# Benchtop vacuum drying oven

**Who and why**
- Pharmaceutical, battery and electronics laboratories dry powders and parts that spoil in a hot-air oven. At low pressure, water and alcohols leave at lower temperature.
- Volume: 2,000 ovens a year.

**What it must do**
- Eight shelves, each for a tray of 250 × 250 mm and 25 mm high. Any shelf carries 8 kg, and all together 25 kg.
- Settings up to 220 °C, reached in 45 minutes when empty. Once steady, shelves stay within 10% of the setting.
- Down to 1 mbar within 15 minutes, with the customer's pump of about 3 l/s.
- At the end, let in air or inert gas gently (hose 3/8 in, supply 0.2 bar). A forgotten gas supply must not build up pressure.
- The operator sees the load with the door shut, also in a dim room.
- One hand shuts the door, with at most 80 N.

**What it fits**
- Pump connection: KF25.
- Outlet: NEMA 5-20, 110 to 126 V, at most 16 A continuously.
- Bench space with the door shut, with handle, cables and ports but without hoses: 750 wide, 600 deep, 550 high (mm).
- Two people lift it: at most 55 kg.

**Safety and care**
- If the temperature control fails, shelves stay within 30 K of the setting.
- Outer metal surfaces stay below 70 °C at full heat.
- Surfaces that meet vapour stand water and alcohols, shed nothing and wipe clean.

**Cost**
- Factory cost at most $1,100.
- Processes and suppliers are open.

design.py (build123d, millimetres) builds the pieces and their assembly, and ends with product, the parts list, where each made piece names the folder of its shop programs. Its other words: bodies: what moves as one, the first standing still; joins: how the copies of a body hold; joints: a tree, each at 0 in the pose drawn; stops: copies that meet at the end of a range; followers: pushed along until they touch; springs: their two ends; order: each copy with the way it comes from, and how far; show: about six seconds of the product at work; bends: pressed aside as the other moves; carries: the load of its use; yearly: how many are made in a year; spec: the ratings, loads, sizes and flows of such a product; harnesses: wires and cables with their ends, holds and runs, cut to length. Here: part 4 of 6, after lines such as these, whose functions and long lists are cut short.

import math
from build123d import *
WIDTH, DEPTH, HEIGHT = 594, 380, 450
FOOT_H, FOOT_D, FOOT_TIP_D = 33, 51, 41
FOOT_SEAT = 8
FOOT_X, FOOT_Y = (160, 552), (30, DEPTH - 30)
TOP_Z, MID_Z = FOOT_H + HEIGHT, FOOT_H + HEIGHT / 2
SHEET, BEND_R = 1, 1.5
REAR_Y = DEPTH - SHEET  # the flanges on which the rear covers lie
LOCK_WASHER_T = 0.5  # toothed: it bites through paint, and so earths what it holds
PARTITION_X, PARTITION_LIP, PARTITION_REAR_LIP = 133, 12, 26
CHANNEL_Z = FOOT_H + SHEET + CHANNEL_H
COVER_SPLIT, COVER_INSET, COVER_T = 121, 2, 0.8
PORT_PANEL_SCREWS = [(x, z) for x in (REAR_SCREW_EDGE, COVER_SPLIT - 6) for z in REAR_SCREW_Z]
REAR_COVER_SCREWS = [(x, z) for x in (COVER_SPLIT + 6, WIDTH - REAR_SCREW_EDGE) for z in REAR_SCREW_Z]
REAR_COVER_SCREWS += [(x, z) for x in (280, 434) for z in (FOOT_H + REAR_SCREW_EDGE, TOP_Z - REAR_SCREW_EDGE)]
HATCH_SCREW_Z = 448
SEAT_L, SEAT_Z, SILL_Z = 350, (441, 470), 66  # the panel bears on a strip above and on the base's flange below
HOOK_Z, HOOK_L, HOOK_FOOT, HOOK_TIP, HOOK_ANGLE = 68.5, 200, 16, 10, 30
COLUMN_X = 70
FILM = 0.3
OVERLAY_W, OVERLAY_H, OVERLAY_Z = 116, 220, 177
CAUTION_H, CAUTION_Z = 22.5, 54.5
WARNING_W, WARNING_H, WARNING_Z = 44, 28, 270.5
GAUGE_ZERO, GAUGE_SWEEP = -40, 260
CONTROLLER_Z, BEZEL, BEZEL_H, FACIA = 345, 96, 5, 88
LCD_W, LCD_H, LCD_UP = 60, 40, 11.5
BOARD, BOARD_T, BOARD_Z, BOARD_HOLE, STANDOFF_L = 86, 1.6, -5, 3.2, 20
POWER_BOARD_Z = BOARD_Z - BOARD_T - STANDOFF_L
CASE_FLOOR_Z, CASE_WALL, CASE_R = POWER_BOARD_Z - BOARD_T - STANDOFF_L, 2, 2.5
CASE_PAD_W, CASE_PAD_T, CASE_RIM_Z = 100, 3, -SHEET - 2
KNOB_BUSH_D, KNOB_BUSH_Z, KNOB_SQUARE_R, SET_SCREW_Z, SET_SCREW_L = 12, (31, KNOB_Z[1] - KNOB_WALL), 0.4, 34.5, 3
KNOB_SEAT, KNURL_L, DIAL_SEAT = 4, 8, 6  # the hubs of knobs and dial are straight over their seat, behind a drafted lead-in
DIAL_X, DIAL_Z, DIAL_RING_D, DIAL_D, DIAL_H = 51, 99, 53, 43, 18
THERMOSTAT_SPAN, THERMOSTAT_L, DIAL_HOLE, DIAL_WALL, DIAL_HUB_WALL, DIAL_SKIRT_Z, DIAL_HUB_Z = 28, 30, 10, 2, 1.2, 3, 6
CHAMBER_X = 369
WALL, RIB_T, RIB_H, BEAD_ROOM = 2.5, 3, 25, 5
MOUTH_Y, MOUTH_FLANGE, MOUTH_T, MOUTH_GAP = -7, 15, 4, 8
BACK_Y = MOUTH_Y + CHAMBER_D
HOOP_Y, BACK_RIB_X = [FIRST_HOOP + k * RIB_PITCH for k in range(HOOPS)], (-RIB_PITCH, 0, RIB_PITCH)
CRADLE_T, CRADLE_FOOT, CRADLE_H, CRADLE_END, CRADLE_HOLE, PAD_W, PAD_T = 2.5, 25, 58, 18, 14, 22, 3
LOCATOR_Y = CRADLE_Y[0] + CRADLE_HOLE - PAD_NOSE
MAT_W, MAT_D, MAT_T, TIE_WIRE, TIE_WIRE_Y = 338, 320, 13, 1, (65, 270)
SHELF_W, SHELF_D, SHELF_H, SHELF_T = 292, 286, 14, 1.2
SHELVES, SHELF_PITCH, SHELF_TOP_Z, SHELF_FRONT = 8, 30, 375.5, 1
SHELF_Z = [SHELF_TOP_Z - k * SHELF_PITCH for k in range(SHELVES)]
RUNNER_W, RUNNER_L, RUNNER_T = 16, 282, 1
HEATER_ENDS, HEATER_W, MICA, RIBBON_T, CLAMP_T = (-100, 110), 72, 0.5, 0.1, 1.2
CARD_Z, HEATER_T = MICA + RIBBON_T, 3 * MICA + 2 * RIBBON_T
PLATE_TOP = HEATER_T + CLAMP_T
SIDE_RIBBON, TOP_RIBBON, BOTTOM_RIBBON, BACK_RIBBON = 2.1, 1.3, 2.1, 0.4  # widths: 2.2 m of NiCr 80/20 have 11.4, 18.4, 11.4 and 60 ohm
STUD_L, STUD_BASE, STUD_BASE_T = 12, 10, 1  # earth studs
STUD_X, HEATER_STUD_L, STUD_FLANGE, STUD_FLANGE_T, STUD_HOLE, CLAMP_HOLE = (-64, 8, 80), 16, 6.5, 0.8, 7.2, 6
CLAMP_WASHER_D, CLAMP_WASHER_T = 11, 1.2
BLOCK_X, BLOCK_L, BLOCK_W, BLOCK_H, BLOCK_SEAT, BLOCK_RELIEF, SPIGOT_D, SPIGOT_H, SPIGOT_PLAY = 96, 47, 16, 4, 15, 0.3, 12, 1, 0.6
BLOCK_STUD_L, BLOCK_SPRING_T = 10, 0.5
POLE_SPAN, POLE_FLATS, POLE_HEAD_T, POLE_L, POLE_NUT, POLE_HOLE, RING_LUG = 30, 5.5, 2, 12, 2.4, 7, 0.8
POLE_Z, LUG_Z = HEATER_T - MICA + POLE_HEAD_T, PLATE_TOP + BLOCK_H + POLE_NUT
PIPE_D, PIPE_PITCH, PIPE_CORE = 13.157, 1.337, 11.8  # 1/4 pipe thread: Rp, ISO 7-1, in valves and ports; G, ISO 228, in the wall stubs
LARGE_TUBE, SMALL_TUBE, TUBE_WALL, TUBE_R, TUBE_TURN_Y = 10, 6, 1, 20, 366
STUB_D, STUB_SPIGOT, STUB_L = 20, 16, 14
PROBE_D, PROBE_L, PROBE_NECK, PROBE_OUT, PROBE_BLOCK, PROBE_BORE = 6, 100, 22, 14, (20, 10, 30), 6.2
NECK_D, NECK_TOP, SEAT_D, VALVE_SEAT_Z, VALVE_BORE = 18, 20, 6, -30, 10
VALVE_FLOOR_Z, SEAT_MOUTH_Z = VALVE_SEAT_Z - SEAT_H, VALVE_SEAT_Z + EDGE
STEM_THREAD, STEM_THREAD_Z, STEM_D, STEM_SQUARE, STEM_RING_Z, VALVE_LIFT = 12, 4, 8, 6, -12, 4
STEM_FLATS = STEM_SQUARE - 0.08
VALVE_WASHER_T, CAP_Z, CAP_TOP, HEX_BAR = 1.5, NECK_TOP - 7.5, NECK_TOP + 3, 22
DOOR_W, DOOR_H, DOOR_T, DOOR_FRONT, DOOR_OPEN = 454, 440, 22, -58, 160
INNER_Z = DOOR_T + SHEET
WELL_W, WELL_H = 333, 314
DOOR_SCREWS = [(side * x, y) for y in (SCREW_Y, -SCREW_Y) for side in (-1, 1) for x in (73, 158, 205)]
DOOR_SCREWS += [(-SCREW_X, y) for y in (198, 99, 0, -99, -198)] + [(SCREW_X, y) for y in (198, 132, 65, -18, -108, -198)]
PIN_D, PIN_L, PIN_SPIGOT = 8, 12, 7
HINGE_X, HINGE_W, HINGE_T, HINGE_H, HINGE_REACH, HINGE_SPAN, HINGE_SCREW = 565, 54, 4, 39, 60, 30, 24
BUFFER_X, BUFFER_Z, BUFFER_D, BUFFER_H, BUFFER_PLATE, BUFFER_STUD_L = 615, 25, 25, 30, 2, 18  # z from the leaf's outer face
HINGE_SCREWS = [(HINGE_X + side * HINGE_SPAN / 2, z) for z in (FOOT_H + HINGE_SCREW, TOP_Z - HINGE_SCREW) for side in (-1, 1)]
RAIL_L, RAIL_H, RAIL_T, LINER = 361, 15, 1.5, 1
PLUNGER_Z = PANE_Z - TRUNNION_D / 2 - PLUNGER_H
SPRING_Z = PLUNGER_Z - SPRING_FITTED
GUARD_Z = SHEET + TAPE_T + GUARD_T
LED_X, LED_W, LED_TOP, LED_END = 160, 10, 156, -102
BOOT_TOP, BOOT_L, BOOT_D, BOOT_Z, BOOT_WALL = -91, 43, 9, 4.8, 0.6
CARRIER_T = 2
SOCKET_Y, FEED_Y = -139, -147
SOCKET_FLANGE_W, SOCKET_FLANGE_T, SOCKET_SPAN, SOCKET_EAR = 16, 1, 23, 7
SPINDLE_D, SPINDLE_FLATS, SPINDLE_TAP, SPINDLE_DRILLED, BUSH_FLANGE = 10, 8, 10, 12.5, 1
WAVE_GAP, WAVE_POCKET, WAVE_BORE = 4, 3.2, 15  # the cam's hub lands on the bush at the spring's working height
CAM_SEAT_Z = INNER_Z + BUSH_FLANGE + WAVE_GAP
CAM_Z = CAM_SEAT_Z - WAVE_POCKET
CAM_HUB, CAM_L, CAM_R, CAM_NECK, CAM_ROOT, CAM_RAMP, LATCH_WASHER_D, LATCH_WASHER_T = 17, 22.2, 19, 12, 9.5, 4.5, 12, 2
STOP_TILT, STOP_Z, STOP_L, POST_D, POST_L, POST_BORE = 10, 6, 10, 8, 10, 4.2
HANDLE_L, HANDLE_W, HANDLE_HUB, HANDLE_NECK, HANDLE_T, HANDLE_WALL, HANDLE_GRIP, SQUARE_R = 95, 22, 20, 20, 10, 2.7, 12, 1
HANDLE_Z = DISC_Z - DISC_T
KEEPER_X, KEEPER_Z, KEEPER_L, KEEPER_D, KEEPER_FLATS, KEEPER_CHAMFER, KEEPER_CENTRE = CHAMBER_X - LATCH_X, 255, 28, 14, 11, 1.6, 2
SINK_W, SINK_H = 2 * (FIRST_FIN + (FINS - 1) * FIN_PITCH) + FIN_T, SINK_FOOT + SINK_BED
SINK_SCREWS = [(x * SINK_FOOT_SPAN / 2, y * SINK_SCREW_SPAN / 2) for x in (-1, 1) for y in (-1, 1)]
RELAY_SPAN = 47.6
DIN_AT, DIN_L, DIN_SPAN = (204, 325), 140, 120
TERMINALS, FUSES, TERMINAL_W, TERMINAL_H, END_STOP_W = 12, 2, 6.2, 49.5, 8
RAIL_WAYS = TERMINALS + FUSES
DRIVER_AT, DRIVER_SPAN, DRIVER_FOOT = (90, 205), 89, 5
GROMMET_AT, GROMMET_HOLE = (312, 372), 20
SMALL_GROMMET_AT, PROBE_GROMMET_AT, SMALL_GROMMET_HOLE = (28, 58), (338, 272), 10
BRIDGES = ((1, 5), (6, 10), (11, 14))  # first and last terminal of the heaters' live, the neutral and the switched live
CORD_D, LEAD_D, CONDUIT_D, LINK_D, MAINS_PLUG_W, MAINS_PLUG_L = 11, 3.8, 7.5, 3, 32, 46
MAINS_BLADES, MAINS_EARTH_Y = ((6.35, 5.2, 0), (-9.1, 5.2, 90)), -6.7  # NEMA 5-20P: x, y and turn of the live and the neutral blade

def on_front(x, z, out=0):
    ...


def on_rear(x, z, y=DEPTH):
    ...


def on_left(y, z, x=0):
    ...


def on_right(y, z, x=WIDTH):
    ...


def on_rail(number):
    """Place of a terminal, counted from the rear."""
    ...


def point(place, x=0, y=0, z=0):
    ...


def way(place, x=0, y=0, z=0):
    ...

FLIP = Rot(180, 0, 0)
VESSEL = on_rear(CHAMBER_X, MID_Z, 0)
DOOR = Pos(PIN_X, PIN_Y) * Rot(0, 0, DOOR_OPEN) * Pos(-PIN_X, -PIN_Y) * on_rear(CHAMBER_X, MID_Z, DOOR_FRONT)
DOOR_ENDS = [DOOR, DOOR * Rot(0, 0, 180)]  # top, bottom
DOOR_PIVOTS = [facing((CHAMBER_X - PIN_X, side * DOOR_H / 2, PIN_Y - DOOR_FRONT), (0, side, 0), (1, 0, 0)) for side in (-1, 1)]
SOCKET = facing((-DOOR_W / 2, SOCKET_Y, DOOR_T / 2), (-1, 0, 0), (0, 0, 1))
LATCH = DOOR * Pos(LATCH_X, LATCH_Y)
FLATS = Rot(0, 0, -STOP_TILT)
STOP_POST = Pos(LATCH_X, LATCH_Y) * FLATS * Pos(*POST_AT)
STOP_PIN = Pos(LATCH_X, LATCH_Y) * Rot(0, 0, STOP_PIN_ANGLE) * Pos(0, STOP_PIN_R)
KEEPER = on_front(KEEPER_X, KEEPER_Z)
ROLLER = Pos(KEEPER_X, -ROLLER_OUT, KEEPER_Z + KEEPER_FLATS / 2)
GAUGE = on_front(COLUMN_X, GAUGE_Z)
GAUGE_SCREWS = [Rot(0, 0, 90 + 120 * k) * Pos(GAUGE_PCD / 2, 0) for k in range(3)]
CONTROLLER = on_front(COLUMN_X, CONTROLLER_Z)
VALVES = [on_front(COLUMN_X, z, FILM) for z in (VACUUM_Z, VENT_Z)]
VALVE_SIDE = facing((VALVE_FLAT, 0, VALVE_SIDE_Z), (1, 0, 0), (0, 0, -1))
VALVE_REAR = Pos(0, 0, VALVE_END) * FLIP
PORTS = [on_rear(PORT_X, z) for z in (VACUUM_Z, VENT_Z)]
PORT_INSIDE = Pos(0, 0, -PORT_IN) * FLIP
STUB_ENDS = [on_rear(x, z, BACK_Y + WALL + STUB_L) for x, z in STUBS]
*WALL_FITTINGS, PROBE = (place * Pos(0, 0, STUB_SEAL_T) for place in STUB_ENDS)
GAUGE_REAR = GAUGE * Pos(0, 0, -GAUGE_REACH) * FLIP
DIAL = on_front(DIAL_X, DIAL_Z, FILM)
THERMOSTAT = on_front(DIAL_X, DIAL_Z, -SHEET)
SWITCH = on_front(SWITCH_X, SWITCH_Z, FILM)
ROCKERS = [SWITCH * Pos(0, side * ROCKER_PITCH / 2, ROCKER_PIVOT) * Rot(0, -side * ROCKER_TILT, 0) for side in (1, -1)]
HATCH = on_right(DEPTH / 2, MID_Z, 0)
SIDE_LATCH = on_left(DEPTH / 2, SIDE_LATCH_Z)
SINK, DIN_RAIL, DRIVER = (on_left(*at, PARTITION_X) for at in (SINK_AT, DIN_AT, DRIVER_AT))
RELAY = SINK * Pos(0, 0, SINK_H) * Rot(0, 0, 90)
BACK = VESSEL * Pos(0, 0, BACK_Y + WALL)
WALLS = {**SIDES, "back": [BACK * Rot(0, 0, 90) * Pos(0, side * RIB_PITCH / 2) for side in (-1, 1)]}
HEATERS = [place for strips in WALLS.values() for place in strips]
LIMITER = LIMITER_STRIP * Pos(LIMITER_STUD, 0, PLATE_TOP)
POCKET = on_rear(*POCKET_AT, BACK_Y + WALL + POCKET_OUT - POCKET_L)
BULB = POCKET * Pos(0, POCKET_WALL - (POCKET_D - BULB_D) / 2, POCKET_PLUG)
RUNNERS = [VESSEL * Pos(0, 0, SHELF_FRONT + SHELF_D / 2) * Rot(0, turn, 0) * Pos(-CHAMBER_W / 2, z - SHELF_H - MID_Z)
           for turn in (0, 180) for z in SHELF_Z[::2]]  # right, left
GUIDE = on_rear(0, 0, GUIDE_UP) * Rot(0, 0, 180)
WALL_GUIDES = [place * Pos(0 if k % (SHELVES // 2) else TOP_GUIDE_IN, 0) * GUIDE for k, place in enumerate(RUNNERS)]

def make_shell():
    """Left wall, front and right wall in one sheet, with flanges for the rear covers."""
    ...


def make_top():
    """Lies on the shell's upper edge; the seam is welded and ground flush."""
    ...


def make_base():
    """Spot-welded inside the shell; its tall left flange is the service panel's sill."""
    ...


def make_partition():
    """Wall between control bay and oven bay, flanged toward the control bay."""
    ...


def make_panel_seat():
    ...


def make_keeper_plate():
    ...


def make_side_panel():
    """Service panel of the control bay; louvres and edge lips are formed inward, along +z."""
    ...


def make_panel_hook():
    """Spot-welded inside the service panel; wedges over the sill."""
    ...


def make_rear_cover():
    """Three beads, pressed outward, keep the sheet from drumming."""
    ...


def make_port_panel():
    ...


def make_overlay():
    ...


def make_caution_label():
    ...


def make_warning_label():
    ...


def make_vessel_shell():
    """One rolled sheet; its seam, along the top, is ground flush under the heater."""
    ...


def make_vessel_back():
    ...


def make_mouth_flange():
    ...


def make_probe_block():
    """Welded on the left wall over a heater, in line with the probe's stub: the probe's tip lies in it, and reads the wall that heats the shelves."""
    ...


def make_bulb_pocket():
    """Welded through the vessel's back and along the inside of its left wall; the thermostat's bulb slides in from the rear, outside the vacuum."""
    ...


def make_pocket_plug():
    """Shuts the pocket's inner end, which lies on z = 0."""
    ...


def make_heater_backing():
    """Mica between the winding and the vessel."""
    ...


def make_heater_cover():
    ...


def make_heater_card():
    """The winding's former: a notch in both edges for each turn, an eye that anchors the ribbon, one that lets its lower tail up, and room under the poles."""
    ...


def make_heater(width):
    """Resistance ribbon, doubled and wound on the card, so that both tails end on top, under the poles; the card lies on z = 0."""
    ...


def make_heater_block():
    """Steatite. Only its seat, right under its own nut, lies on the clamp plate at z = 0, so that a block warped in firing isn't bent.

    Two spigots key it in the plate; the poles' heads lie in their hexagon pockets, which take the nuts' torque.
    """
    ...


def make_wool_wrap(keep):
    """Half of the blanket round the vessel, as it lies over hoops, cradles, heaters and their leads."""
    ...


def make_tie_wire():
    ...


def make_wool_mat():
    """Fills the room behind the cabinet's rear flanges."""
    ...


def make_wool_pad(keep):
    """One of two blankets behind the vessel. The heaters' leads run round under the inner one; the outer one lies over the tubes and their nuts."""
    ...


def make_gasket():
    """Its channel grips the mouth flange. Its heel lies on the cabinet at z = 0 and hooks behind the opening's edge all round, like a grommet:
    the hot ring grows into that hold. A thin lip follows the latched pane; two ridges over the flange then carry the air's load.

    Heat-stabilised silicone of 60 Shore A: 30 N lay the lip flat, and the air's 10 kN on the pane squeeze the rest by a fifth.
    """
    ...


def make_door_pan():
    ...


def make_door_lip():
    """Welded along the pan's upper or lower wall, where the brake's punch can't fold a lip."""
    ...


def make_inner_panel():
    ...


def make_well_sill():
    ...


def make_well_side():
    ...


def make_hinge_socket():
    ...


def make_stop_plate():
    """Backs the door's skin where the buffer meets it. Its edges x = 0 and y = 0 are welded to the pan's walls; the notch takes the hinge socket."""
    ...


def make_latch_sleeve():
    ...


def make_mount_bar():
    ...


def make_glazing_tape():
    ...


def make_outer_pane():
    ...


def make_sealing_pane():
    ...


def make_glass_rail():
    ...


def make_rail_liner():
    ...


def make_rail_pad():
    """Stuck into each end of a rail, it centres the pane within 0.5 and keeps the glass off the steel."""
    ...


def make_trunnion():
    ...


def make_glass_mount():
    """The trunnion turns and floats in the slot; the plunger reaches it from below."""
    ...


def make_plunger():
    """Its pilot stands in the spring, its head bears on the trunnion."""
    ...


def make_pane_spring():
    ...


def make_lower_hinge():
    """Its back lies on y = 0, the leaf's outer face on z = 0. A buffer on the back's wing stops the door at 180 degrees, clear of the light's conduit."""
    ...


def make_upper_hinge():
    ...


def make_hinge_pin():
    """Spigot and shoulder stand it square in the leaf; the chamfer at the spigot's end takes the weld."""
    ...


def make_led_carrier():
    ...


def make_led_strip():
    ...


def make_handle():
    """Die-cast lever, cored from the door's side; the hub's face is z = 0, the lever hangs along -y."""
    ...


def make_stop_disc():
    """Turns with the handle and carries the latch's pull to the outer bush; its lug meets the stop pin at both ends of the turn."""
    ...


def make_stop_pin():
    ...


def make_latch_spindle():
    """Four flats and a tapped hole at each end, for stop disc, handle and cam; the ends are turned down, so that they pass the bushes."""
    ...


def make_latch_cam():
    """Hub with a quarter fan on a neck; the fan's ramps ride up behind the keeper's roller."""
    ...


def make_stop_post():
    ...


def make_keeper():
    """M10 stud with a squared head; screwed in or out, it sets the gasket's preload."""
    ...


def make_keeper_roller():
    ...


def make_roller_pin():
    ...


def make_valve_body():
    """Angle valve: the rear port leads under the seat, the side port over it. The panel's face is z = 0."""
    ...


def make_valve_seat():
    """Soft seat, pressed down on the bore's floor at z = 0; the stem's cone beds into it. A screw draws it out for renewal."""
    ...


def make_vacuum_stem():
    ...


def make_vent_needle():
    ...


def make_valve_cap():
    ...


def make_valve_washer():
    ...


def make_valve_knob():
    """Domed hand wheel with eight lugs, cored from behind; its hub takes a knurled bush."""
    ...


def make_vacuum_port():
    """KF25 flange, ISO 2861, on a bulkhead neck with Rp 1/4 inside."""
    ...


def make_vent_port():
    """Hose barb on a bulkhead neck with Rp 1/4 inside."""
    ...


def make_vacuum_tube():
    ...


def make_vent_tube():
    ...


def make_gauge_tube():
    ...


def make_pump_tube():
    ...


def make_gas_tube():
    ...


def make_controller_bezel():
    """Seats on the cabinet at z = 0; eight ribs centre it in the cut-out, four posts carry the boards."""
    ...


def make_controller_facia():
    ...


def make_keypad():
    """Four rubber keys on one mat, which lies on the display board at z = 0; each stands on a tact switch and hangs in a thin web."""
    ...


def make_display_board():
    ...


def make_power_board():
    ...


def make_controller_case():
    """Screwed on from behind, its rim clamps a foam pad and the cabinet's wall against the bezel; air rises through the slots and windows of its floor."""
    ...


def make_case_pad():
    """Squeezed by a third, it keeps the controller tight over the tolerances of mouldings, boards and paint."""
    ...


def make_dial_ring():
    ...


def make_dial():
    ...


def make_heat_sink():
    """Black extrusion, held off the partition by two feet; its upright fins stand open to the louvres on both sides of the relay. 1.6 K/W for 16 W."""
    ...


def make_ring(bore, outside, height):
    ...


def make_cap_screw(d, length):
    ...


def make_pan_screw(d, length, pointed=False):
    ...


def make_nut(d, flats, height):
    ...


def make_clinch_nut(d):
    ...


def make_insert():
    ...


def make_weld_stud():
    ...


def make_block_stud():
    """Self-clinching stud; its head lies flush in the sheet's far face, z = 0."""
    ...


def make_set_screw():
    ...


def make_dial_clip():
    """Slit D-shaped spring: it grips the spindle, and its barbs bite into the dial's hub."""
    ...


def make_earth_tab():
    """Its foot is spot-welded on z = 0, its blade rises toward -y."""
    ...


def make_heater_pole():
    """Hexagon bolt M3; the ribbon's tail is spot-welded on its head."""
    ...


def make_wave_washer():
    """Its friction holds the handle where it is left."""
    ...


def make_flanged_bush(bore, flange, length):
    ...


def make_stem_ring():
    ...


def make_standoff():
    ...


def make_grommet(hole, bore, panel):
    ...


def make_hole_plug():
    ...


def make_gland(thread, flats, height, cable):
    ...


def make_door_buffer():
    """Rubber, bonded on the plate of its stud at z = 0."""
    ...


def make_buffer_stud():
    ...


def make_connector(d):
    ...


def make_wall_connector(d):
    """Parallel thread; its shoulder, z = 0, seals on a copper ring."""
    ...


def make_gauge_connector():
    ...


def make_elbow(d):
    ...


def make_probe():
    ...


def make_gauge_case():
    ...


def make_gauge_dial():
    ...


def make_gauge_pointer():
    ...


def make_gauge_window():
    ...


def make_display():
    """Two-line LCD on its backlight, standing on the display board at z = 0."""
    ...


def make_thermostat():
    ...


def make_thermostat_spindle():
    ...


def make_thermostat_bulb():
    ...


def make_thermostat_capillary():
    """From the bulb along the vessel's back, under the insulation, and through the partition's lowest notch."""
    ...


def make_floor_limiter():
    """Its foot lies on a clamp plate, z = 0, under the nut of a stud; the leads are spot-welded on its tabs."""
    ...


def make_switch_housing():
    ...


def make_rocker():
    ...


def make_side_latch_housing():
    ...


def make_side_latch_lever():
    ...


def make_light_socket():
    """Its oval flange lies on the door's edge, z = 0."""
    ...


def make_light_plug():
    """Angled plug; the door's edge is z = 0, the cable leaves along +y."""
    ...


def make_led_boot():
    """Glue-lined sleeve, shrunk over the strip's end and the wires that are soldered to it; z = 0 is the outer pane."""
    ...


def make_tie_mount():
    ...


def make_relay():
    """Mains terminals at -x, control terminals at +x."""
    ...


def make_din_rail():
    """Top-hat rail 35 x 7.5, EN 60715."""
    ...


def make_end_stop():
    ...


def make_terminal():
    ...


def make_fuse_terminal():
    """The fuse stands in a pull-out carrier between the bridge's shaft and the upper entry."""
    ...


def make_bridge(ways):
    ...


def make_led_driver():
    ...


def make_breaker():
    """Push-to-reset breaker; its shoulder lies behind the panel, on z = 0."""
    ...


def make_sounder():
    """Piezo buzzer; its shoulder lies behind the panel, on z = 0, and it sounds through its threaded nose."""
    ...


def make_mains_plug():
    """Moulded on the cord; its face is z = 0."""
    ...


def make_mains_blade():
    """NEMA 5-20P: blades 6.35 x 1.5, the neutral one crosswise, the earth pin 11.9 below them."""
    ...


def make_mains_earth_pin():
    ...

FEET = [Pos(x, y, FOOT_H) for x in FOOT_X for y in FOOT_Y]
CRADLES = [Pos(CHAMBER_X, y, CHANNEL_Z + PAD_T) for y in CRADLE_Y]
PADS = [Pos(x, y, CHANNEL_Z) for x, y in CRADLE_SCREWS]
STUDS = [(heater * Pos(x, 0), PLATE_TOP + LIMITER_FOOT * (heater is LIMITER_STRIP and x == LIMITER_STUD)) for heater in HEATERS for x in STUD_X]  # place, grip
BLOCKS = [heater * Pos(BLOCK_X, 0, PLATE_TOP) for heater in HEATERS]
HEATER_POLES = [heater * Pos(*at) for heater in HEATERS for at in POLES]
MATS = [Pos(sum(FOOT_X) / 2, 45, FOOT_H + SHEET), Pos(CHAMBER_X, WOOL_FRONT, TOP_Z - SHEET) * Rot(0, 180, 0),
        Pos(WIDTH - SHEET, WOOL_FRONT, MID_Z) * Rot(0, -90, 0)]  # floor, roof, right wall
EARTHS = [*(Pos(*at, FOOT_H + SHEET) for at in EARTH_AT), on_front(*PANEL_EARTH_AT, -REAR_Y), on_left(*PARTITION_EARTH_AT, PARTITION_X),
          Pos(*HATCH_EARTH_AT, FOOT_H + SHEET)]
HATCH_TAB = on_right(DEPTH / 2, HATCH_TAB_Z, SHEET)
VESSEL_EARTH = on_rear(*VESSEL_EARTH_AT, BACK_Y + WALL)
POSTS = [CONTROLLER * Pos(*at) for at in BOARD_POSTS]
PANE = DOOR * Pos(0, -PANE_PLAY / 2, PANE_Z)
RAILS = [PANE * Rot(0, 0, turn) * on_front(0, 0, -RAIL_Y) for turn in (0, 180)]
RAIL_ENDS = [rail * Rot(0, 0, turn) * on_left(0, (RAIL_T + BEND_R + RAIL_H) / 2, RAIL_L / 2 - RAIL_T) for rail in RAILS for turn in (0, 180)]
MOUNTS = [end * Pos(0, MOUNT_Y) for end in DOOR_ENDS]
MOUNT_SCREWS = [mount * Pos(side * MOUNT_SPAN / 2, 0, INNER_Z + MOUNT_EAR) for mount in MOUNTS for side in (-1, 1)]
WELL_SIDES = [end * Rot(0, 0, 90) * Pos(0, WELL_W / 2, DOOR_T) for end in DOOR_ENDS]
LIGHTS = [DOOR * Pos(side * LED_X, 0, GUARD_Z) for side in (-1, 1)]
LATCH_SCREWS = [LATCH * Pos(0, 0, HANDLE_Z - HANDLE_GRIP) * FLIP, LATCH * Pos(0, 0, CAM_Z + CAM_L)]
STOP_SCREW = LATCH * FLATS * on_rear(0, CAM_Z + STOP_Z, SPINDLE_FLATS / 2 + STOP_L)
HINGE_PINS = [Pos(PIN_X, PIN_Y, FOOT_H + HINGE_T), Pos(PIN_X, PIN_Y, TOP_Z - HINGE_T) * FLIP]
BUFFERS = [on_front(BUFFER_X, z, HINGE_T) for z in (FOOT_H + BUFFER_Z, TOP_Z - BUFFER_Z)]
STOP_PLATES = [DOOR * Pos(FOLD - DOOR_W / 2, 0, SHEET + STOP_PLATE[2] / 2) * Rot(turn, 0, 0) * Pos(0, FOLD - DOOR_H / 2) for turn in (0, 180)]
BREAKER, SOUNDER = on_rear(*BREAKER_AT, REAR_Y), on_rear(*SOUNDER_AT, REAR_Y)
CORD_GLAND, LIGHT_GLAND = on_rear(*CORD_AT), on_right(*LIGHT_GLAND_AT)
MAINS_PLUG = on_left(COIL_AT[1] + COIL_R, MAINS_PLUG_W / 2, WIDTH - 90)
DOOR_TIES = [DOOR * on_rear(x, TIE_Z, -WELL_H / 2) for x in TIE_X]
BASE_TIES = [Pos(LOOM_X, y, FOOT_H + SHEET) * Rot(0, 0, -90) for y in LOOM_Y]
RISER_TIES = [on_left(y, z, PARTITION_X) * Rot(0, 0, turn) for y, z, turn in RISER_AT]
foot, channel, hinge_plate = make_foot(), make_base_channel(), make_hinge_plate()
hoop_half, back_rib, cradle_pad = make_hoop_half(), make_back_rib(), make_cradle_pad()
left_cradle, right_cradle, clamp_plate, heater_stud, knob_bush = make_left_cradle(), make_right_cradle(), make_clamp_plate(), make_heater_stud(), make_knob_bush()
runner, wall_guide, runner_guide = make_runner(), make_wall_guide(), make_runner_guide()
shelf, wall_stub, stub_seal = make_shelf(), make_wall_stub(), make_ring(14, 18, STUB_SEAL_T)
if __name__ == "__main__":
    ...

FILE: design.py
    heater_backing, heater_card, heater_cover, heater_block = make_heater_backing(), make_heater_card(), make_heater_cover(), make_heater_block()
    side_heater, top_heater, bottom_heater, back_heater = make_heater(SIDE_RIBBON), make_heater(TOP_RIBBON), make_heater(BOTTOM_RIBBON), make_heater(BACK_RIBBON)
    heater_pole, weld_stud, valve_seat = make_heater_pole(), make_weld_stud(), make_valve_seat()
    block_stud, mica_washer, block_washer = make_block_stud(), make_ring(3.2, 8, MICA), make_ring(3.2, 7, BLOCK_SPRING_T)
    stop_plate, door_buffer, buffer_stud, nut_6, rail_pad = make_stop_plate(), make_door_buffer(), make_buffer_stud(), make_nut(6, 10, 5.2), make_rail_pad()
    valve_body, valve_cap, valve_washer, valve_knob, stem_ring = make_valve_body(), make_valve_cap(), make_valve_washer(), make_valve_knob(), make_stem_ring()
    large_connector, small_connector, small_wall_connector = make_connector(LARGE_TUBE), make_connector(SMALL_TUBE), make_wall_connector(SMALL_TUBE)
    well_sill, well_side, hinge_socket, mount_bar, hinge_pin = make_well_sill(), make_well_side(), make_hinge_socket(), make_mount_bar(), make_hinge_pin()
    door_lip, glass_rail, rail_liner, trunnion = make_door_lip(), make_glass_rail(), make_rail_liner(), make_trunnion()
    glass_mount, plunger, pane_spring = make_glass_mount(), make_plunger(), make_pane_spring()
    led_carrier, led_strip, led_boot, tie_mount = make_led_carrier(), make_led_strip(), make_led_boot(), make_tie_mount()
    hinge_bush, latch_bush = make_flanged_bush(PIN_D, 15, 9.5), make_flanged_bush(SPINDLE_D, 18, 9)
    terminal, fuse_terminal, end_stop, standoff, insert = make_terminal(), make_fuse_terminal(), make_end_stop(), make_standoff(), make_insert()
    tapping_screw, small_tapping_screw, gauge_screw = make_pan_screw(4.2, 9.5, True), make_pan_screw(3.5, 9.5, True), make_pan_screw(2.9, 6.5, True)
    rail_screw, screw_3x6, screw_4x8, screw_6x16 = make_pan_screw(3.5, 6.5, True), make_pan_screw(3, 6), make_pan_screw(4, 8), make_pan_screw(6, 16)
    sink_screw, socket_screw = make_pan_screw(4.2, 16, True), make_pan_screw(2.2, 6.5, True)
    cradle_washer, clamp_washer, nut_5, set_screw = make_ring(5.3, 10, 1), make_ring(5.3, CLAMP_WASHER_D, CLAMP_WASHER_T), make_nut(5, 8, 4.7), make_set_screw()
    cap_5x10, cap_5x12, cap_6x16, cap_6x20 = make_cap_screw(5, 10), make_cap_screw(5, 12), make_cap_screw(6, 16), make_cap_screw(6, 20)
    washer_4, washer_5, washer_6 = make_ring(4.3, 9, 0.8), make_ring(5.3, LATCH_WASHER_D, LATCH_WASHER_T), make_ring(6.4, 12, 1.6)
    nut_3, nut_4, nut_12, nut_18 = make_nut(3, 5.5, POLE_NUT), make_nut(4, 7, 3.2), make_nut(12, 14, 2), make_nut(NECK_D, 24, 4)
    clinch_5, clinch_6, mains_blade = make_clinch_nut(5), make_clinch_nut(6), make_mains_blade()
    tie_wire, wool_mat, lock_washer = make_tie_wire(), make_wool_mat(), make_ring(4.3, 8, LOCK_WASHER_T)
    long_bridge, small_grommet, washer_10 = make_bridge(5), make_grommet(SMALL_GROMMET_HOLE, 7, SHEET), make_ring(10.5, 20, 2)

    assembly = Compound(children=[
        Location() * make_shell(),  # Shell-1
        Location() * make_top(),  # Top-1
        Location() * make_base(),  # Base-1
        Location() * make_partition(),  # Partition-1
        *[Pos(x, DEPTH / 2, FOOT_H + SHEET) * channel for x in FOOT_X],  # Base channel
        *[Pos(x, LOCATOR_Y, CHANNEL_Z) * tapping_screw for x in FOOT_X],  # Locating screw
        on_right(DEPTH / 2, SEAT_Z[0], SHEET) * make_panel_seat(),  # Panel seat-1
        *[on_rear(HINGE_X, z, SHEET) * Rot(0, 0, turn) * hinge_plate for z, turn in ((FOOT_H + SHEET, 0), (TOP_Z - SHEET, 180))],  # Hinge plate
        on_rear(KEEPER_X, KEEPER_Z, SHEET) * make_keeper_plate(),  # Keeper plate-1
        *[place * Pos(0, 0, SHEET) * clinch_6 for place in FEET],  # Foot nut
        *[place * foot for place in FEET],  # Foot
        *[place * Pos(0, 0, -FOOT_SEAT) * FLIP * screw_6x16 for place in FEET],  # Foot screw
        *[place * weld_stud for place in EARTHS],  # Earth stud
        VESSEL_EARTH * weld_stud,  # Vessel earth stud-1
        *[place * Pos(0, 0, STUD_BASE_T + RING_LUG) * lock_washer for place in (*EARTHS, VESSEL_EARTH)],  # Earth washer
        *[place * Pos(0, 0, STUD_BASE_T + RING_LUG + LOCK_WASHER_T) * nut_4 for place in (*EARTHS, VESSEL_EARTH)],  # Earth nut
        HATCH * make_side_panel(),  # Side panel-1
        on_right(DEPTH / 2, HOOK_Z, SHEET) * make_panel_hook(),  # Panel hook-1
        HATCH_TAB * make_earth_tab(),  # Earth tab-1
        SIDE_LATCH * make_side_latch_housing(),  # Side latch housing-1
        SIDE_LATCH * make_side_latch_lever(),  # Side latch lever-1
        on_left(DEPTH / 2, HATCH_SCREW_Z) * tapping_screw,  # Side panel screw-1
        on_front(0, 0, -REAR_Y - COVER_T) * make_rear_cover(),  # Rear cover-1
        on_front(0, 0, -DEPTH) * make_port_panel(),  # Port panel-1
        *[on_rear(*at) * tapping_screw for at in PORT_PANEL_SCREWS],  # Port panel screw
        *[on_rear(*at, REAR_Y + COVER_T) * lock_washer for at in REAR_COVER_SCREWS],  # Rear cover washer
        *[on_rear(*at, REAR_Y + COVER_T + LOCK_WASHER_T) * tapping_screw for at in REAR_COVER_SCREWS],  # Rear cover screw
        on_front(COLUMN_X, OVERLAY_Z) * make_overlay(),  # Overlay-1
        on_front(COLUMN_X, CAUTION_Z) * make_caution_label(),  # Caution label-1
        on_left(DEPTH / 2, WARNING_Z) * make_warning_label(),  # Warning label-1

        VESSEL * Pos(0, 0, MOUTH_Y) * make_vessel_shell(),  # Vessel shell-1
        VESSEL * Pos(0, 0, BACK_Y) * make_vessel_back(),  # Vessel back-1
        VESSEL * Pos(0, 0, MOUTH_Y) * make_mouth_flange(),  # Mouth flange-1
        *[VESSEL * Pos(0, 0, y) * Rot(0, 0, turn) * hoop_half for y in HOOP_Y for turn in (0, 180)],  # Hoop half
        *[VESSEL * on_right(0, BACK_Y + WALL, x) * back_rib for x in BACK_RIB_X],  # Back rib
        *[place * left_cradle for place in CRADLES],  # Left cradle
        *[place * right_cradle for place in CRADLES],  # Right cradle
        *[place * Pos(0, 0, PAD_T + CRADLE_T) * clinch_5 for place in PADS],  # Cradle nut
        *[place * cradle_pad for place in PADS],  # Cradle pad
        *[place * Pos(0, 0, -SHEET) * FLIP * cradle_washer for place in PADS],  # Cradle washer
        *[place * Pos(0, 0, -SHEET - 1) * FLIP * cap_5x12 for place in PADS],  # Cradle screw
        *[place * runner for place in RUNNERS],  # Runner
        *[place * wall_guide for place in WALL_GUIDES],  # Wall guide
        *[place * Pos(RUNNER_T, -SHELF_PITCH) * GUIDE * runner_guide for place in RUNNERS],  # Runner guide
        *[place * Pos(0, 0, -STUB_L) * wall_stub for place in STUB_ENDS],  # Wall stub
        *[place * stub_seal for place in STUB_ENDS],  # Stub seal
        PROBE * Pos(0, 0, -PROBE_L) * make_probe_block(),  # Probe block-1
        PROBE * make_probe(),  # Probe-1
        *[place * heater_stud for place, _ in STUDS],  # Heater stud
        *[place * heater_backing for place in HEATERS],  # Heater backing
        *[place * Pos(0, 0, CARD_Z) * heater_card for place in HEATERS],  # Heater card
        *[place * Pos(0, 0, CARD_Z) * side_heater for place in WALLS["left"] + WALLS["right"]],  # Side heater
        *[place * Pos(0, 0, CARD_Z) * top_heater for place in WALLS["top"]],  # Top heater
        *[place * Pos(0, 0, CARD_Z) * bottom_heater for place in WALLS["bottom"]],  # Bottom heater
        *[place * Pos(0, 0, CARD_Z) * back_heater for place in WALLS["back"]],  # Back heater
        *[place * Pos(0, 0, HEATER_T - MICA) * heater_cover for place in HEATERS],  # Heater cover
        *[place * Pos(0, 0, HEATER_T) * clamp_plate for place in HEATERS],  # Clamp plate
        *[place * heater_block for place in BLOCKS],  # Heater block
        *[place * Pos(0, 0, -CLAMP_T) * block_stud for place in BLOCKS],  # Block stud
        *[place * Pos(0, 0, BLOCK_H) * mica_washer for place in BLOCKS],  # Mica washer
        *[place * Pos(0, 0, BLOCK_H + MICA) * block_washer for place in BLOCKS],  # Block washer
        *[place * Pos(0, 0, BLOCK_H + MICA + BLOCK_SPRING_T) * nut_3 for place in BLOCKS],  # Block nut
        *[place * Pos(0, 0, POLE_Z) * FLIP * heater_pole for place in HEATER_POLES],  # Heater pole
        *[place * Pos(0, 0, PLATE_TOP + BLOCK_H) * nut_3 for place in HEATER_POLES],  # Pole nut
        *[place * Pos(0, 0, LUG_Z + RING_LUG) * nut_3 for place in HEATER_POLES],  # Lug nut
        *[place * Pos(0, 0, grip) * clamp_washer for place, grip in STUDS],  # Clamp washer
        *[place * Pos(0, 0, grip + CLAMP_WASHER_T) * nut_5 for place, grip in STUDS],  # Clamp nut
        LIMITER * make_floor_limiter(),  # Floor limiter-1
        POCKET * make_bulb_pocket(),  # Bulb pocket-1
        POCKET * make_pocket_plug(),  # Pocket plug-1
        BULB * make_thermostat_bulb(),  # Thermostat bulb-1
        VESSEL * make_wool_wrap(Keep.TOP),  # Left insulation-1
        VESSEL * make_wool_wrap(Keep.BOTTOM),  # Right insulation-1
        *[VESSEL * Pos(0, 0, y) * tie_wire for y in TIE_WIRE_Y],  # Tie wire
        BACK * make_wool_pad(Keep.BOTTOM),  # Inner insulation pad-1
        BACK * make_wool_pad(Keep.TOP),  # Insulation pad-1
        *[place * wool_mat for place in MATS],  # Insulation mat
        on_front(CHAMBER_X, MID_Z) * make_gasket(),  # Gasket-1
        *[Pos(CHAMBER_X, SHELF_FRONT + SHELF_D / 2, z - SHELF_H) * shelf for z in SHELF_Z],  # Shelf

        *[place * valve_body for place in VALVES],  # Valve body
        *[place * Pos(0, 0, VALVE_FLOOR_Z) * valve_seat for place in VALVES],  # Valve seat
        VALVES[0] * make_vacuum_stem(),  # Vacuum stem-1
        VALVES[1] * make_vent_needle(),  # Vent needle-1
        *[place * Pos(0, 0, STEM_RING_Z) * stem_ring for place in VALVES],  # Stem ring
        *[place * valve_washer for place in VALVES],  # Valve washer
        *[place * Pos(0, 0, VALVE_WASHER_T) * nut_18 for place in VALVES],  # Valve nut
        *[place * valve_cap for place in VALVES],  # Valve cap
        *[place * knob_bush for place in VALVES],  # Knob bush
        *[place * on_right(0, SET_SCREW_Z, STEM_FLATS / 2 + SET_SCREW_L) * set_screw for place in VALVES],  # Knob screw
        VALVES[0] * valve_knob,  # Vacuum knob-1
        VALVES[1] * valve_knob,  # Vent knob-1
        VALVES[0] * VALVE_SIDE * make_elbow(LARGE_TUBE),  # Large elbow-1
        VALVES[1] * VALVE_SIDE * make_elbow(SMALL_TUBE),  # Small elbow-1
        *[place * large_connector for place in (VALVES[0] * VALVE_REAR, PORTS[0] * PORT_INSIDE)],  # Large connector
        *[place * small_connector for place in (VALVES[1] * VALVE_REAR, PORTS[1] * PORT_INSIDE)],  # Small connector
        WALL_FITTINGS[0] * make_wall_connector(LARGE_TUBE),  # Large wall connector-1
        *[place * small_wall_connector for place in WALL_FITTINGS[1:]],  # Small wall connector
        GAUGE_REAR * make_gauge_connector(),  # Gauge connector-1
        Location() * make_vacuum_tube(),  # Vacuum tube-1
        Location() * make_vent_tube(),  # Vent tube-1
        Location() * make_gauge_tube(),  # Gauge tube-1
        Location() * make_pump_tube(),  # Pump tube-1
        Location() * make_gas_tube(),  # Gas tube-1
        PORTS[0] * make_vacuum_port(),  # Vacuum port-1
        PORTS[1] * make_vent_port(),  # Vent port-1
        *[place * Pos(0, 0, -SHEET) * FLIP * nut_18 for place in PORTS],  # Port nut
        GAUGE * make_gauge_case(),  # Gauge case-1
        GAUGE * Pos(0, 0, 2.5) * make_gauge_dial(),  # Gauge dial-1
        GAUGE * Pos(0, 0, 3.8) * Rot(0, 0, GAUGE_ZERO) * make_gauge_pointer(),  # Gauge pointer-1
        GAUGE * Pos(0, 0, 5.2) * make_gauge_window(),  # Gauge window-1
        *[GAUGE * place * Pos(0, 0, SHEET) * gauge_screw for place in GAUGE_SCREWS],  # Gauge screw

        CONTROLLER * make_controller_bezel(),  # Controller bezel-1
        CONTROLLER * Pos(0, 0, BEZEL_H - FILM) * make_controller_facia(),  # Controller facia-1
        *[place * Pos(0, 0, BOARD_Z) * FLIP * insert for place in POSTS],  # Bezel insert
        CONTROLLER * Pos(0, 0, BOARD_Z) * make_keypad(),  # Keypad-1
        CONTROLLER * Pos(0, LCD_UP, BOARD_Z) * make_display(),  # Display-1
        CONTROLLER * Pos(0, 0, BOARD_Z - BOARD_T) * make_display_board(),  # Display board-1
        CONTROLLER * Pos(0, 0, POWER_BOARD_Z) * Rot(0, 180, 0) * make_power_board(),  # Power board-1
        *[place * Pos(0, 0, z - BOARD_T) * FLIP * standoff for z in (BOARD_Z, POWER_BOARD_Z) for place in POSTS],  # Standoff
        CONTROLLER * Pos(0, 0, -SHEET) * FLIP * make_case_pad(),  # Case pad-1
        CONTROLLER * Pos(0, 0, CASE_RIM_Z) * make_controller_case(),  # Controller case-1
        *[place * Pos(0, 0, CASE_FLOOR_Z - CASE_WALL) * FLIP * screw_3x6 for place in POSTS],  # Case screw
        THERMOSTAT * make_thermostat(),  # Thermostat-1
        THERMOSTAT * make_thermostat_spindle(),  # Thermostat spindle-1
        Location() * make_thermostat_capillary(),  # Thermostat capillary-1
        DIAL * make_dial_ring(),  # Dial ring-1
        *[DIAL * Pos(side * THERMOSTAT_SPAN / 2, 0, DIAL_WALL) * screw_4x8 for side in (-1, 1)],  # Thermostat screw
        DIAL * make_dial(),  # Dial-1
        DIAL * Pos(0, 0, DIAL_H - DIAL_WALL - DIAL_SEAT) * make_dial_clip(),  # Dial clip-1
        SWITCH * make_switch_housing(),  # Switch housing-1
        ROCKERS[0] * make_rocker(),  # Power rocker-1
        ROCKERS[1] * make_rocker(),  # Light rocker-1
        SINK * make_heat_sink(),  # Heat sink-1
        *[SINK * Pos(*at, SINK_H) * sink_screw for at in SINK_SCREWS],  # Sink screw
        RELAY * make_relay(),  # Relay-1
        *[RELAY * Pos(side * RELAY_SPAN / 2, 0, 3) * screw_4x8 for side in (-1, 1)],  # Relay screw
        DIN_RAIL * make_din_rail(),  # Terminal rail-1
        *[DIN_RAIL * Pos(side * DIN_SPAN / 2, 0, 1) * washer_4 for side in (-1, 1)],  # Rail washer
        *[DIN_RAIL * Pos(side * DIN_SPAN / 2, 0, 1.8) * rail_screw for side in (-1, 1)],  # Rail screw
        *[on_rail(k) * terminal for k in range(1, TERMINALS + 1)],  # Terminal
        *[on_rail(TERMINALS + k) * fuse_terminal for k in range(1, FUSES + 1)],  # Fuse terminal
        *[on_rail(sum(span) / 2) * Pos(0, 0, TERMINAL_H) * long_bridge for span in BRIDGES[:2]],  # Long bridge
        on_rail(sum(BRIDGES[2]) / 2) * Pos(0, 0, TERMINAL_H) * make_bridge(4),  # Short bridge-1
        *[DIN_RAIL * Pos(side * (RAIL_WAYS * TERMINAL_W + END_STOP_W) / 2, 0) * end_stop for side in (-1, 1)],  # End stop
        DRIVER * make_led_driver(),  # LED driver-1
        *[DRIVER * Pos(side * DRIVER_SPAN / 2, 0, DRIVER_FOOT) * small_tapping_screw for side in (-1, 1)],  # Driver screw
        on_left(*GROMMET_AT, PARTITION_X) * make_grommet(GROMMET_HOLE, 15, SHEET),  # Partition grommet-1
        on_left(*SMALL_GROMMET_AT, PARTITION_X) * small_grommet,  # Light grommet-1
        on_left(*PROBE_GROMMET_AT, PARTITION_X) * small_grommet,  # Probe grommet-1
        BREAKER * make_breaker(),  # Breaker-1
        BREAKER * Pos(0, 0, SHEET) * nut_12,  # Breaker nut-1
        SOUNDER * make_sounder(),  # Sounder-1
        SOUNDER * Pos(0, 0, SHEET) * make_nut(20, 26, 6),  # Sounder nut-1
        CORD_GLAND * make_gland(20, 25, 27, CORD_D),  # Cord gland-1
        CORD_GLAND * Pos(0, 0, -SHEET) * FLIP * make_nut(20, 26, 6),  # Cord gland nut-1
        LIGHT_GLAND * make_gland(16, 19, 23, CONDUIT_D),  # Light gland-1
        LIGHT_GLAND * Pos(0, 0, -SHEET) * FLIP * make_nut(16, 22, 5),  # Light gland nut-1
        MAINS_PLUG * make_mains_plug(),  # Mains plug-1
        *[MAINS_PLUG * Pos(x, y) * Rot(0, 0, turn) * mains_blade for x, y, turn in MAINS_BLADES],  # Mains blade
        MAINS_PLUG * Pos(0, MAINS_EARTH_Y) * make_mains_earth_pin(),  # Mains earth pin-1

        Pos(HINGE_X, 0, FOOT_H) * make_lower_hinge(),  # Lower hinge-1
        Pos(HINGE_X, 0, TOP_Z) * make_upper_hinge(),  # Upper hinge-1
        *[place * hinge_pin for place in HINGE_PINS],  # Hinge pin
        *[on_front(*at, HINGE_T) * washer_6 for at in HINGE_SCREWS],  # Hinge washer
        *[on_front(*at, HINGE_T + 1.6) * cap_6x16 for at in HINGE_SCREWS],  # Hinge screw
        *[place * Pos(0, 0, BUFFER_PLATE) * door_buffer for place in BUFFERS],  # Door buffer
        *[place * buffer_stud for place in BUFFERS],  # Buffer stud
        *[place * Pos(0, 0, -HINGE_T) * FLIP * nut_6 for place in BUFFERS],  # Buffer nut
        KEEPER * make_keeper(),  # Keeper-1
        KEEPER * washer_10,  # Keeper washer-1
        KEEPER * Pos(0, 0, 2) * make_nut(10, 16, 5),  # Keeper nut-1
        ROLLER * Pos(0, 0, 0.05) * make_keeper_roller(),  # Keeper roller-1
        ROLLER * make_roller_pin(),  # Roller pin-1

        DOOR * make_door_pan(),  # Door pan-1
        *[place * Pos(0, 0, DOOR_T - SHEET) * door_lip for place in DOOR_ENDS],  # Door lip
        *[DOOR * place * Pos(0, 0, -SHEET) * FLIP * hinge_socket for place in DOOR_PIVOTS],  # Hinge socket
        *[DOOR * place * hinge_bush for place in DOOR_PIVOTS],  # Hinge bush
        *[place * stop_plate for place in STOP_PLATES],  # Stop plate
        LATCH * Pos(0, 0, SHEET) * make_latch_sleeve(),  # Latch sleeve-1
        DOOR * STOP_PIN * Pos(0, 0, HANDLE_Z) * make_stop_pin(),  # Stop pin-1
        DOOR * Pos(0, 0, SHEET) * make_glazing_tape(),  # Glazing tape-1
        DOOR * Pos(0, 0, GUARD_Z) * make_outer_pane(),  # Outer pane-1
        DOOR * Pos(0, 0, DOOR_T) * make_inner_panel(),  # Inner panel-1
        *[end * Pos(0, WELL_H / 2, DOOR_T) * well_sill for end in DOOR_ENDS],  # Well sill
        *[place * well_side for place in WELL_SIDES],  # Well side
        *[place * Pos(0, 0, DOOR_T) * mount_bar for place in MOUNTS],  # Mount bar
        *[DOOR * Pos(*at, INNER_Z) * small_tapping_screw for at in DOOR_SCREWS],  # Door screw
        *[place * Pos(0, LED_TOP) * led_carrier for place in LIGHTS],  # LED carrier
        *[place * Pos(0, LED_TOP, CARRIER_T) * led_strip for place in LIGHTS],  # LED strip
        *[place * Pos(0, BOOT_TOP) * led_boot for place in LIGHTS],  # LED boot
        *[place * tie_mount for place in DOOR_TIES + BASE_TIES + RISER_TIES],  # Tie mount
        WELL_SIDES[0] * on_front(FEED_Y, -DOOR_T / 2) * small_grommet,  # Door grommet-1
        DOOR * SOCKET * make_light_socket(),  # Light socket-1
        *[DOOR * SOCKET * Pos(0, side * SOCKET_SPAN / 2, SOCKET_FLANGE_T) * socket_screw for side in (-1, 1)],  # Socket screw
        DOOR * SOCKET * make_light_plug(),  # Light plug-1
        *[place * Pos(0, 0, INNER_Z) * glass_mount for place in MOUNTS],  # Glass mount
        *[place * washer_6 for place in MOUNT_SCREWS],  # Mount washer
        *[place * Pos(0, 0, 1.6) * cap_6x20 for place in MOUNT_SCREWS],  # Mount screw
        *[place * Pos(0, 0, SPRING_Z) * pane_spring for place in MOUNTS],  # Pane spring
        *[place * Pos(0, 0, PLUNGER_Z) * plunger for place in MOUNTS],  # Plunger
        PANE * make_sealing_pane(),  # Sealing pane-1
        *[place * glass_rail for place in RAILS],  # Glass rail
        *[place * Pos(0, 0, RAIL_T) * rail_liner for place in RAILS],  # Rail liner
        *[place * rail_pad for place in RAIL_ENDS],  # Rail pad
        *[place * FLIP * trunnion for place in RAILS],  # Trunnion
        *[place * latch_bush for place in (LATCH * FLIP, LATCH * Pos(0, 0, INNER_Z))],  # Latch bush
        LATCH * FLATS * make_latch_spindle(),  # Latch spindle-1

        LATCH * Pos(0, 0, CAM_SEAT_Z - WAVE_GAP) * make_wave_washer(),  # Wave washer-1
        LATCH * Pos(0, 0, HANDLE_Z) * make_stop_disc(),  # Stop disc-1
        LATCH * Pos(0, 0, HANDLE_Z) * make_handle(),  # Handle-1
        LATCH * Pos(0, 0, HANDLE_Z - HANDLE_NECK - HANDLE_T) * FLIP * make_hole_plug(),  # Handle plug-1
        LATCH * Pos(0, 0, CAM_Z) * make_latch_cam(),  # Latch cam-1
        *[place * washer_5 for place in LATCH_SCREWS],  # Latch washer
        *[place * Pos(0, 0, LATCH_WASHER_T) * cap_5x10 for place in LATCH_SCREWS],  # Latch screw
        STOP_SCREW * make_cap_screw(3, STOP_L),  # Stop screw-1
        DOOR * STOP_POST * Pos(0, 0, DOOR_T) * FLIP * make_clinch_nut(4),  # Post nut-1
        DOOR * STOP_POST * Pos(0, 0, INNER_Z) * make_stop_post(),  # Stop post-1
        DOOR * STOP_POST * Pos(0, 0, INNER_Z + POST_L) * make_pan_screw(4, 16),  # Post screw-1
    ])


def copies(name, last, first=1):
    return [f"{name}-{k}" for k in range(first, last + 1)]


def made(material, finish, *names):
    return {name: {"folder": name.lower().replace(" ", "_"), "material": material, "finish": finish} for name in names}


def unit(name, material, finish, grams):
    return {"bought": name, "material": material, "finish": finish, "grams": grams}


def standard(size, finish, *names):
    return {name: {"bought": size, "finish": finish} for name in names}


def thread(male, d, pitch, z0, z1, place=Location()):
    return {"male": male, "d": d, "pitch": pitch, "from": point(place, z=z0), "to": point(place, z=z1)}


def pipe_thread(male, z0, z1, place=Location()):
    return thread(male, PIPE_D, PIPE_PITCH, z0, z1, place)


def joined(how, host, *guests):
    return [[guest, host, how] for guest in guests]


def put(names, side=None, travel=30):
    step = {"put": [names] if isinstance(names, str) else names}
    return {**step, "from": side, "travel": travel} if side else step


def group(name, *steps):
    return {"group": name, "steps": list(steps)}


def on_strips(name, each, *numbers):
    """The copies of a piece that belong to these heater strips, which have so many each."""
    return [copy for k in numbers for copy in copies(name, each * k, each * (k - 1) + 1)]


def strip_group(k, outside):
    """A strip is wound and closed on the bench; the block's nut gets 0.4 N m."""
    plate = group(f"plate {k}", put(f"Clamp plate-{k}"), put(f"Block stud-{k}", [-v for v in outside]))
    layers = [on_strips("Heater pole", 2, k), f"Heater cover-{k}", f"@plate {k}",
              *[f"{name}-{k}" for name in ("Heater block", "Mica washer", "Block washer", "Block nut")], on_strips("Pole nut", 2, k)]
    return group(f"strip {k}", put(f"Heater card-{k}"), {**put(HEATER_NAMES[k - 1]), "in_place": "wound"}, plate, *[put(names, outside) for names in layers])


def wall_steps(wall):
    """A wall's strips are laid over their studs and clamped."""
    numbers, outside = STRIPS[wall], way(WALLS[wall][0], z=1)
    layers = [on_strips("Heater backing", 1, *numbers), *[f"@strip {k}" for k in numbers], *["Floor limiter-1"] * (wall == "bottom"),
              *[on_strips(name, len(STUD_X), *numbers) for name in ("Clamp washer", "Clamp nut")]]
    return [*[strip_group(k, outside) for k in numbers], *[put(names, outside) for names in layers]]


PAINT, STAINLESS = "#ebe8e3 paint", "stainless steel 304"
GAUGE_UNIT = "oil-filled vacuum gauge 50, 0 to -30 inHg, front flange, back entry 1/4"
THERMOSTAT_UNIT = "capillary thermostat 50-300 C, 250 V 20 A, bulb 5 x 65, short spindle"
SWITCH_UNIT = "twin lit rocker switch 31 x 25, cut-out 28.5 x 22, 20 A, 125 V"
SIDE_LATCH_UNIT = "flush lever latch 83 x 36 with release button, snap-in"
CORD_UNIT = "moulded mains plug NEMA 5-20P, 125 V 20 A, on its cord"
BUFFER_UNIT = "rubber buffer 25 x 30, 70 Shore A, on a steel plate with a stud M6 x 18"
WOOL_UNIT = "silicate wool insulation, 64 kg/m3, 1000 C"

PIECES = {
    **made("steel DC01", PAINT, "Shell", "Top", "Base", "Partition", "Base channel", "Panel seat", "Side panel", "Panel hook", "Rear cover",
           "Port panel", "Door pan", "Door lip", "Inner panel", "Well sill", "Well side"),
    **made("mild steel S235", PAINT, "Hinge plate", "Keeper plate", "Hinge socket", "Stop plate", "Latch sleeve", "Stop pin", "Mount bar"),
    **made("mild steel S235", "chrome", "Lower hinge", "Upper hinge"),
    **made(STAINLESS, "stainless", "Vessel shell", "Vessel back", "Mouth flange", "Hoop half", "Back rib", "Left cradle", "Right cradle", "Runner",
           "Probe block", "Wall stub", "Bulb pocket", "Pocket plug", "Valve body", "Valve washer", "Vacuum tube", "Vent tube", "Gauge tube", "Pump tube",
           "Gas tube", "Vacuum port", "Vent port", "Glass rail", "Trunnion", "Latch cam", "Stop disc", "Clamp plate", "Wall guide", "Runner guide"),
    **made(STAINLESS, "chrome", "Hinge pin"),
    **made("stainless steel 316", "chrome", "Vacuum stem", "Vent needle"),
    **made("PEEK", "#c4b391 plastic", "Valve seat"),
    **made("stainless steel 303", "stainless", "Keeper", "Roller pin", "Latch spindle"),
    **made("brass C360", "chrome", "Glass mount", "Keeper roller", "Valve cap"),
    **made("brass C360", "brass", "Plunger", "Stop post", "Knob bush"),
    **made("spring steel", "steel", "Pane spring"),
    **made("zinc", "chrome", "Handle"),
    **made("aluminium 5052-H32", "aluminium", "Shelf", "LED carrier"),
    **made("aluminium 6063-T6", "black anodised aluminium", "Heat sink"),
    **made("mica sheet", "#b9ab8c plastic", "Cradle pad", "Heater backing", "Heater card", "Heater cover"),
    **made("ceramic steatite", "#efeadc plastic", "Heater block"),
    **made("silicone", "#25262c rubber", "Gasket", "Rail liner", "Rail pad", "Keypad"),
    **made("silicone", "#e9e9e4 rubber", "Glazing tape"),
    **made("foam", "black rubber", "Case pad"),
    **made("PC", "#141415 plastic", "Overlay"),
    **made("PC", "#323134 plastic", "Controller facia"),
    **made("PET", "#ee8a1c plastic", "Caution label"),
    **made("PET", "#e8c63a plastic", "Warning label"),
    **made("ABS V0", "#9b9f9a plastic", "Controller bezel", "Controller case"),
    **made("ABS", "black plastic", "Dial", "Dial ring"),
    **made("FR4", "green", "Display board", "Power board"),
    **made("FR4", "#b4bfd0 plastic", "LED strip"),
    "Vacuum knob": {"folder": "valve_knob", "material": "ABS", "finish": "#232326 plastic"},
    "Vent knob": {"folder": "valve_knob", "material": "ABS", "finish": "#b3172f plastic"},

    **standard("TAPPING 4.2x9.5", "stainless", "Side panel screw", "Port panel screw", "Rear cover screw", "Locating screw"),
    **standard("TAPPING 4.2x16", "stainless", "Sink screw"),
    **standard("TAPPING 3.5x6.5", "stainless", "Rail screw"),
    **standard("TAPPING 3.5x9.5", "stainless", "Door screw", "Driver screw"),
    **standard("TAPPING 2.9x6.5", "stainless", "Gauge screw"),
    **standard("TAPPING 2.2x6.5", "stainless", "Socket screw"),
    **standard("ISO4017 M3x12", "stainless", "Heater pole"),
    **standard("ISO7045 M3x6", "zinc steel", "Case screw"),
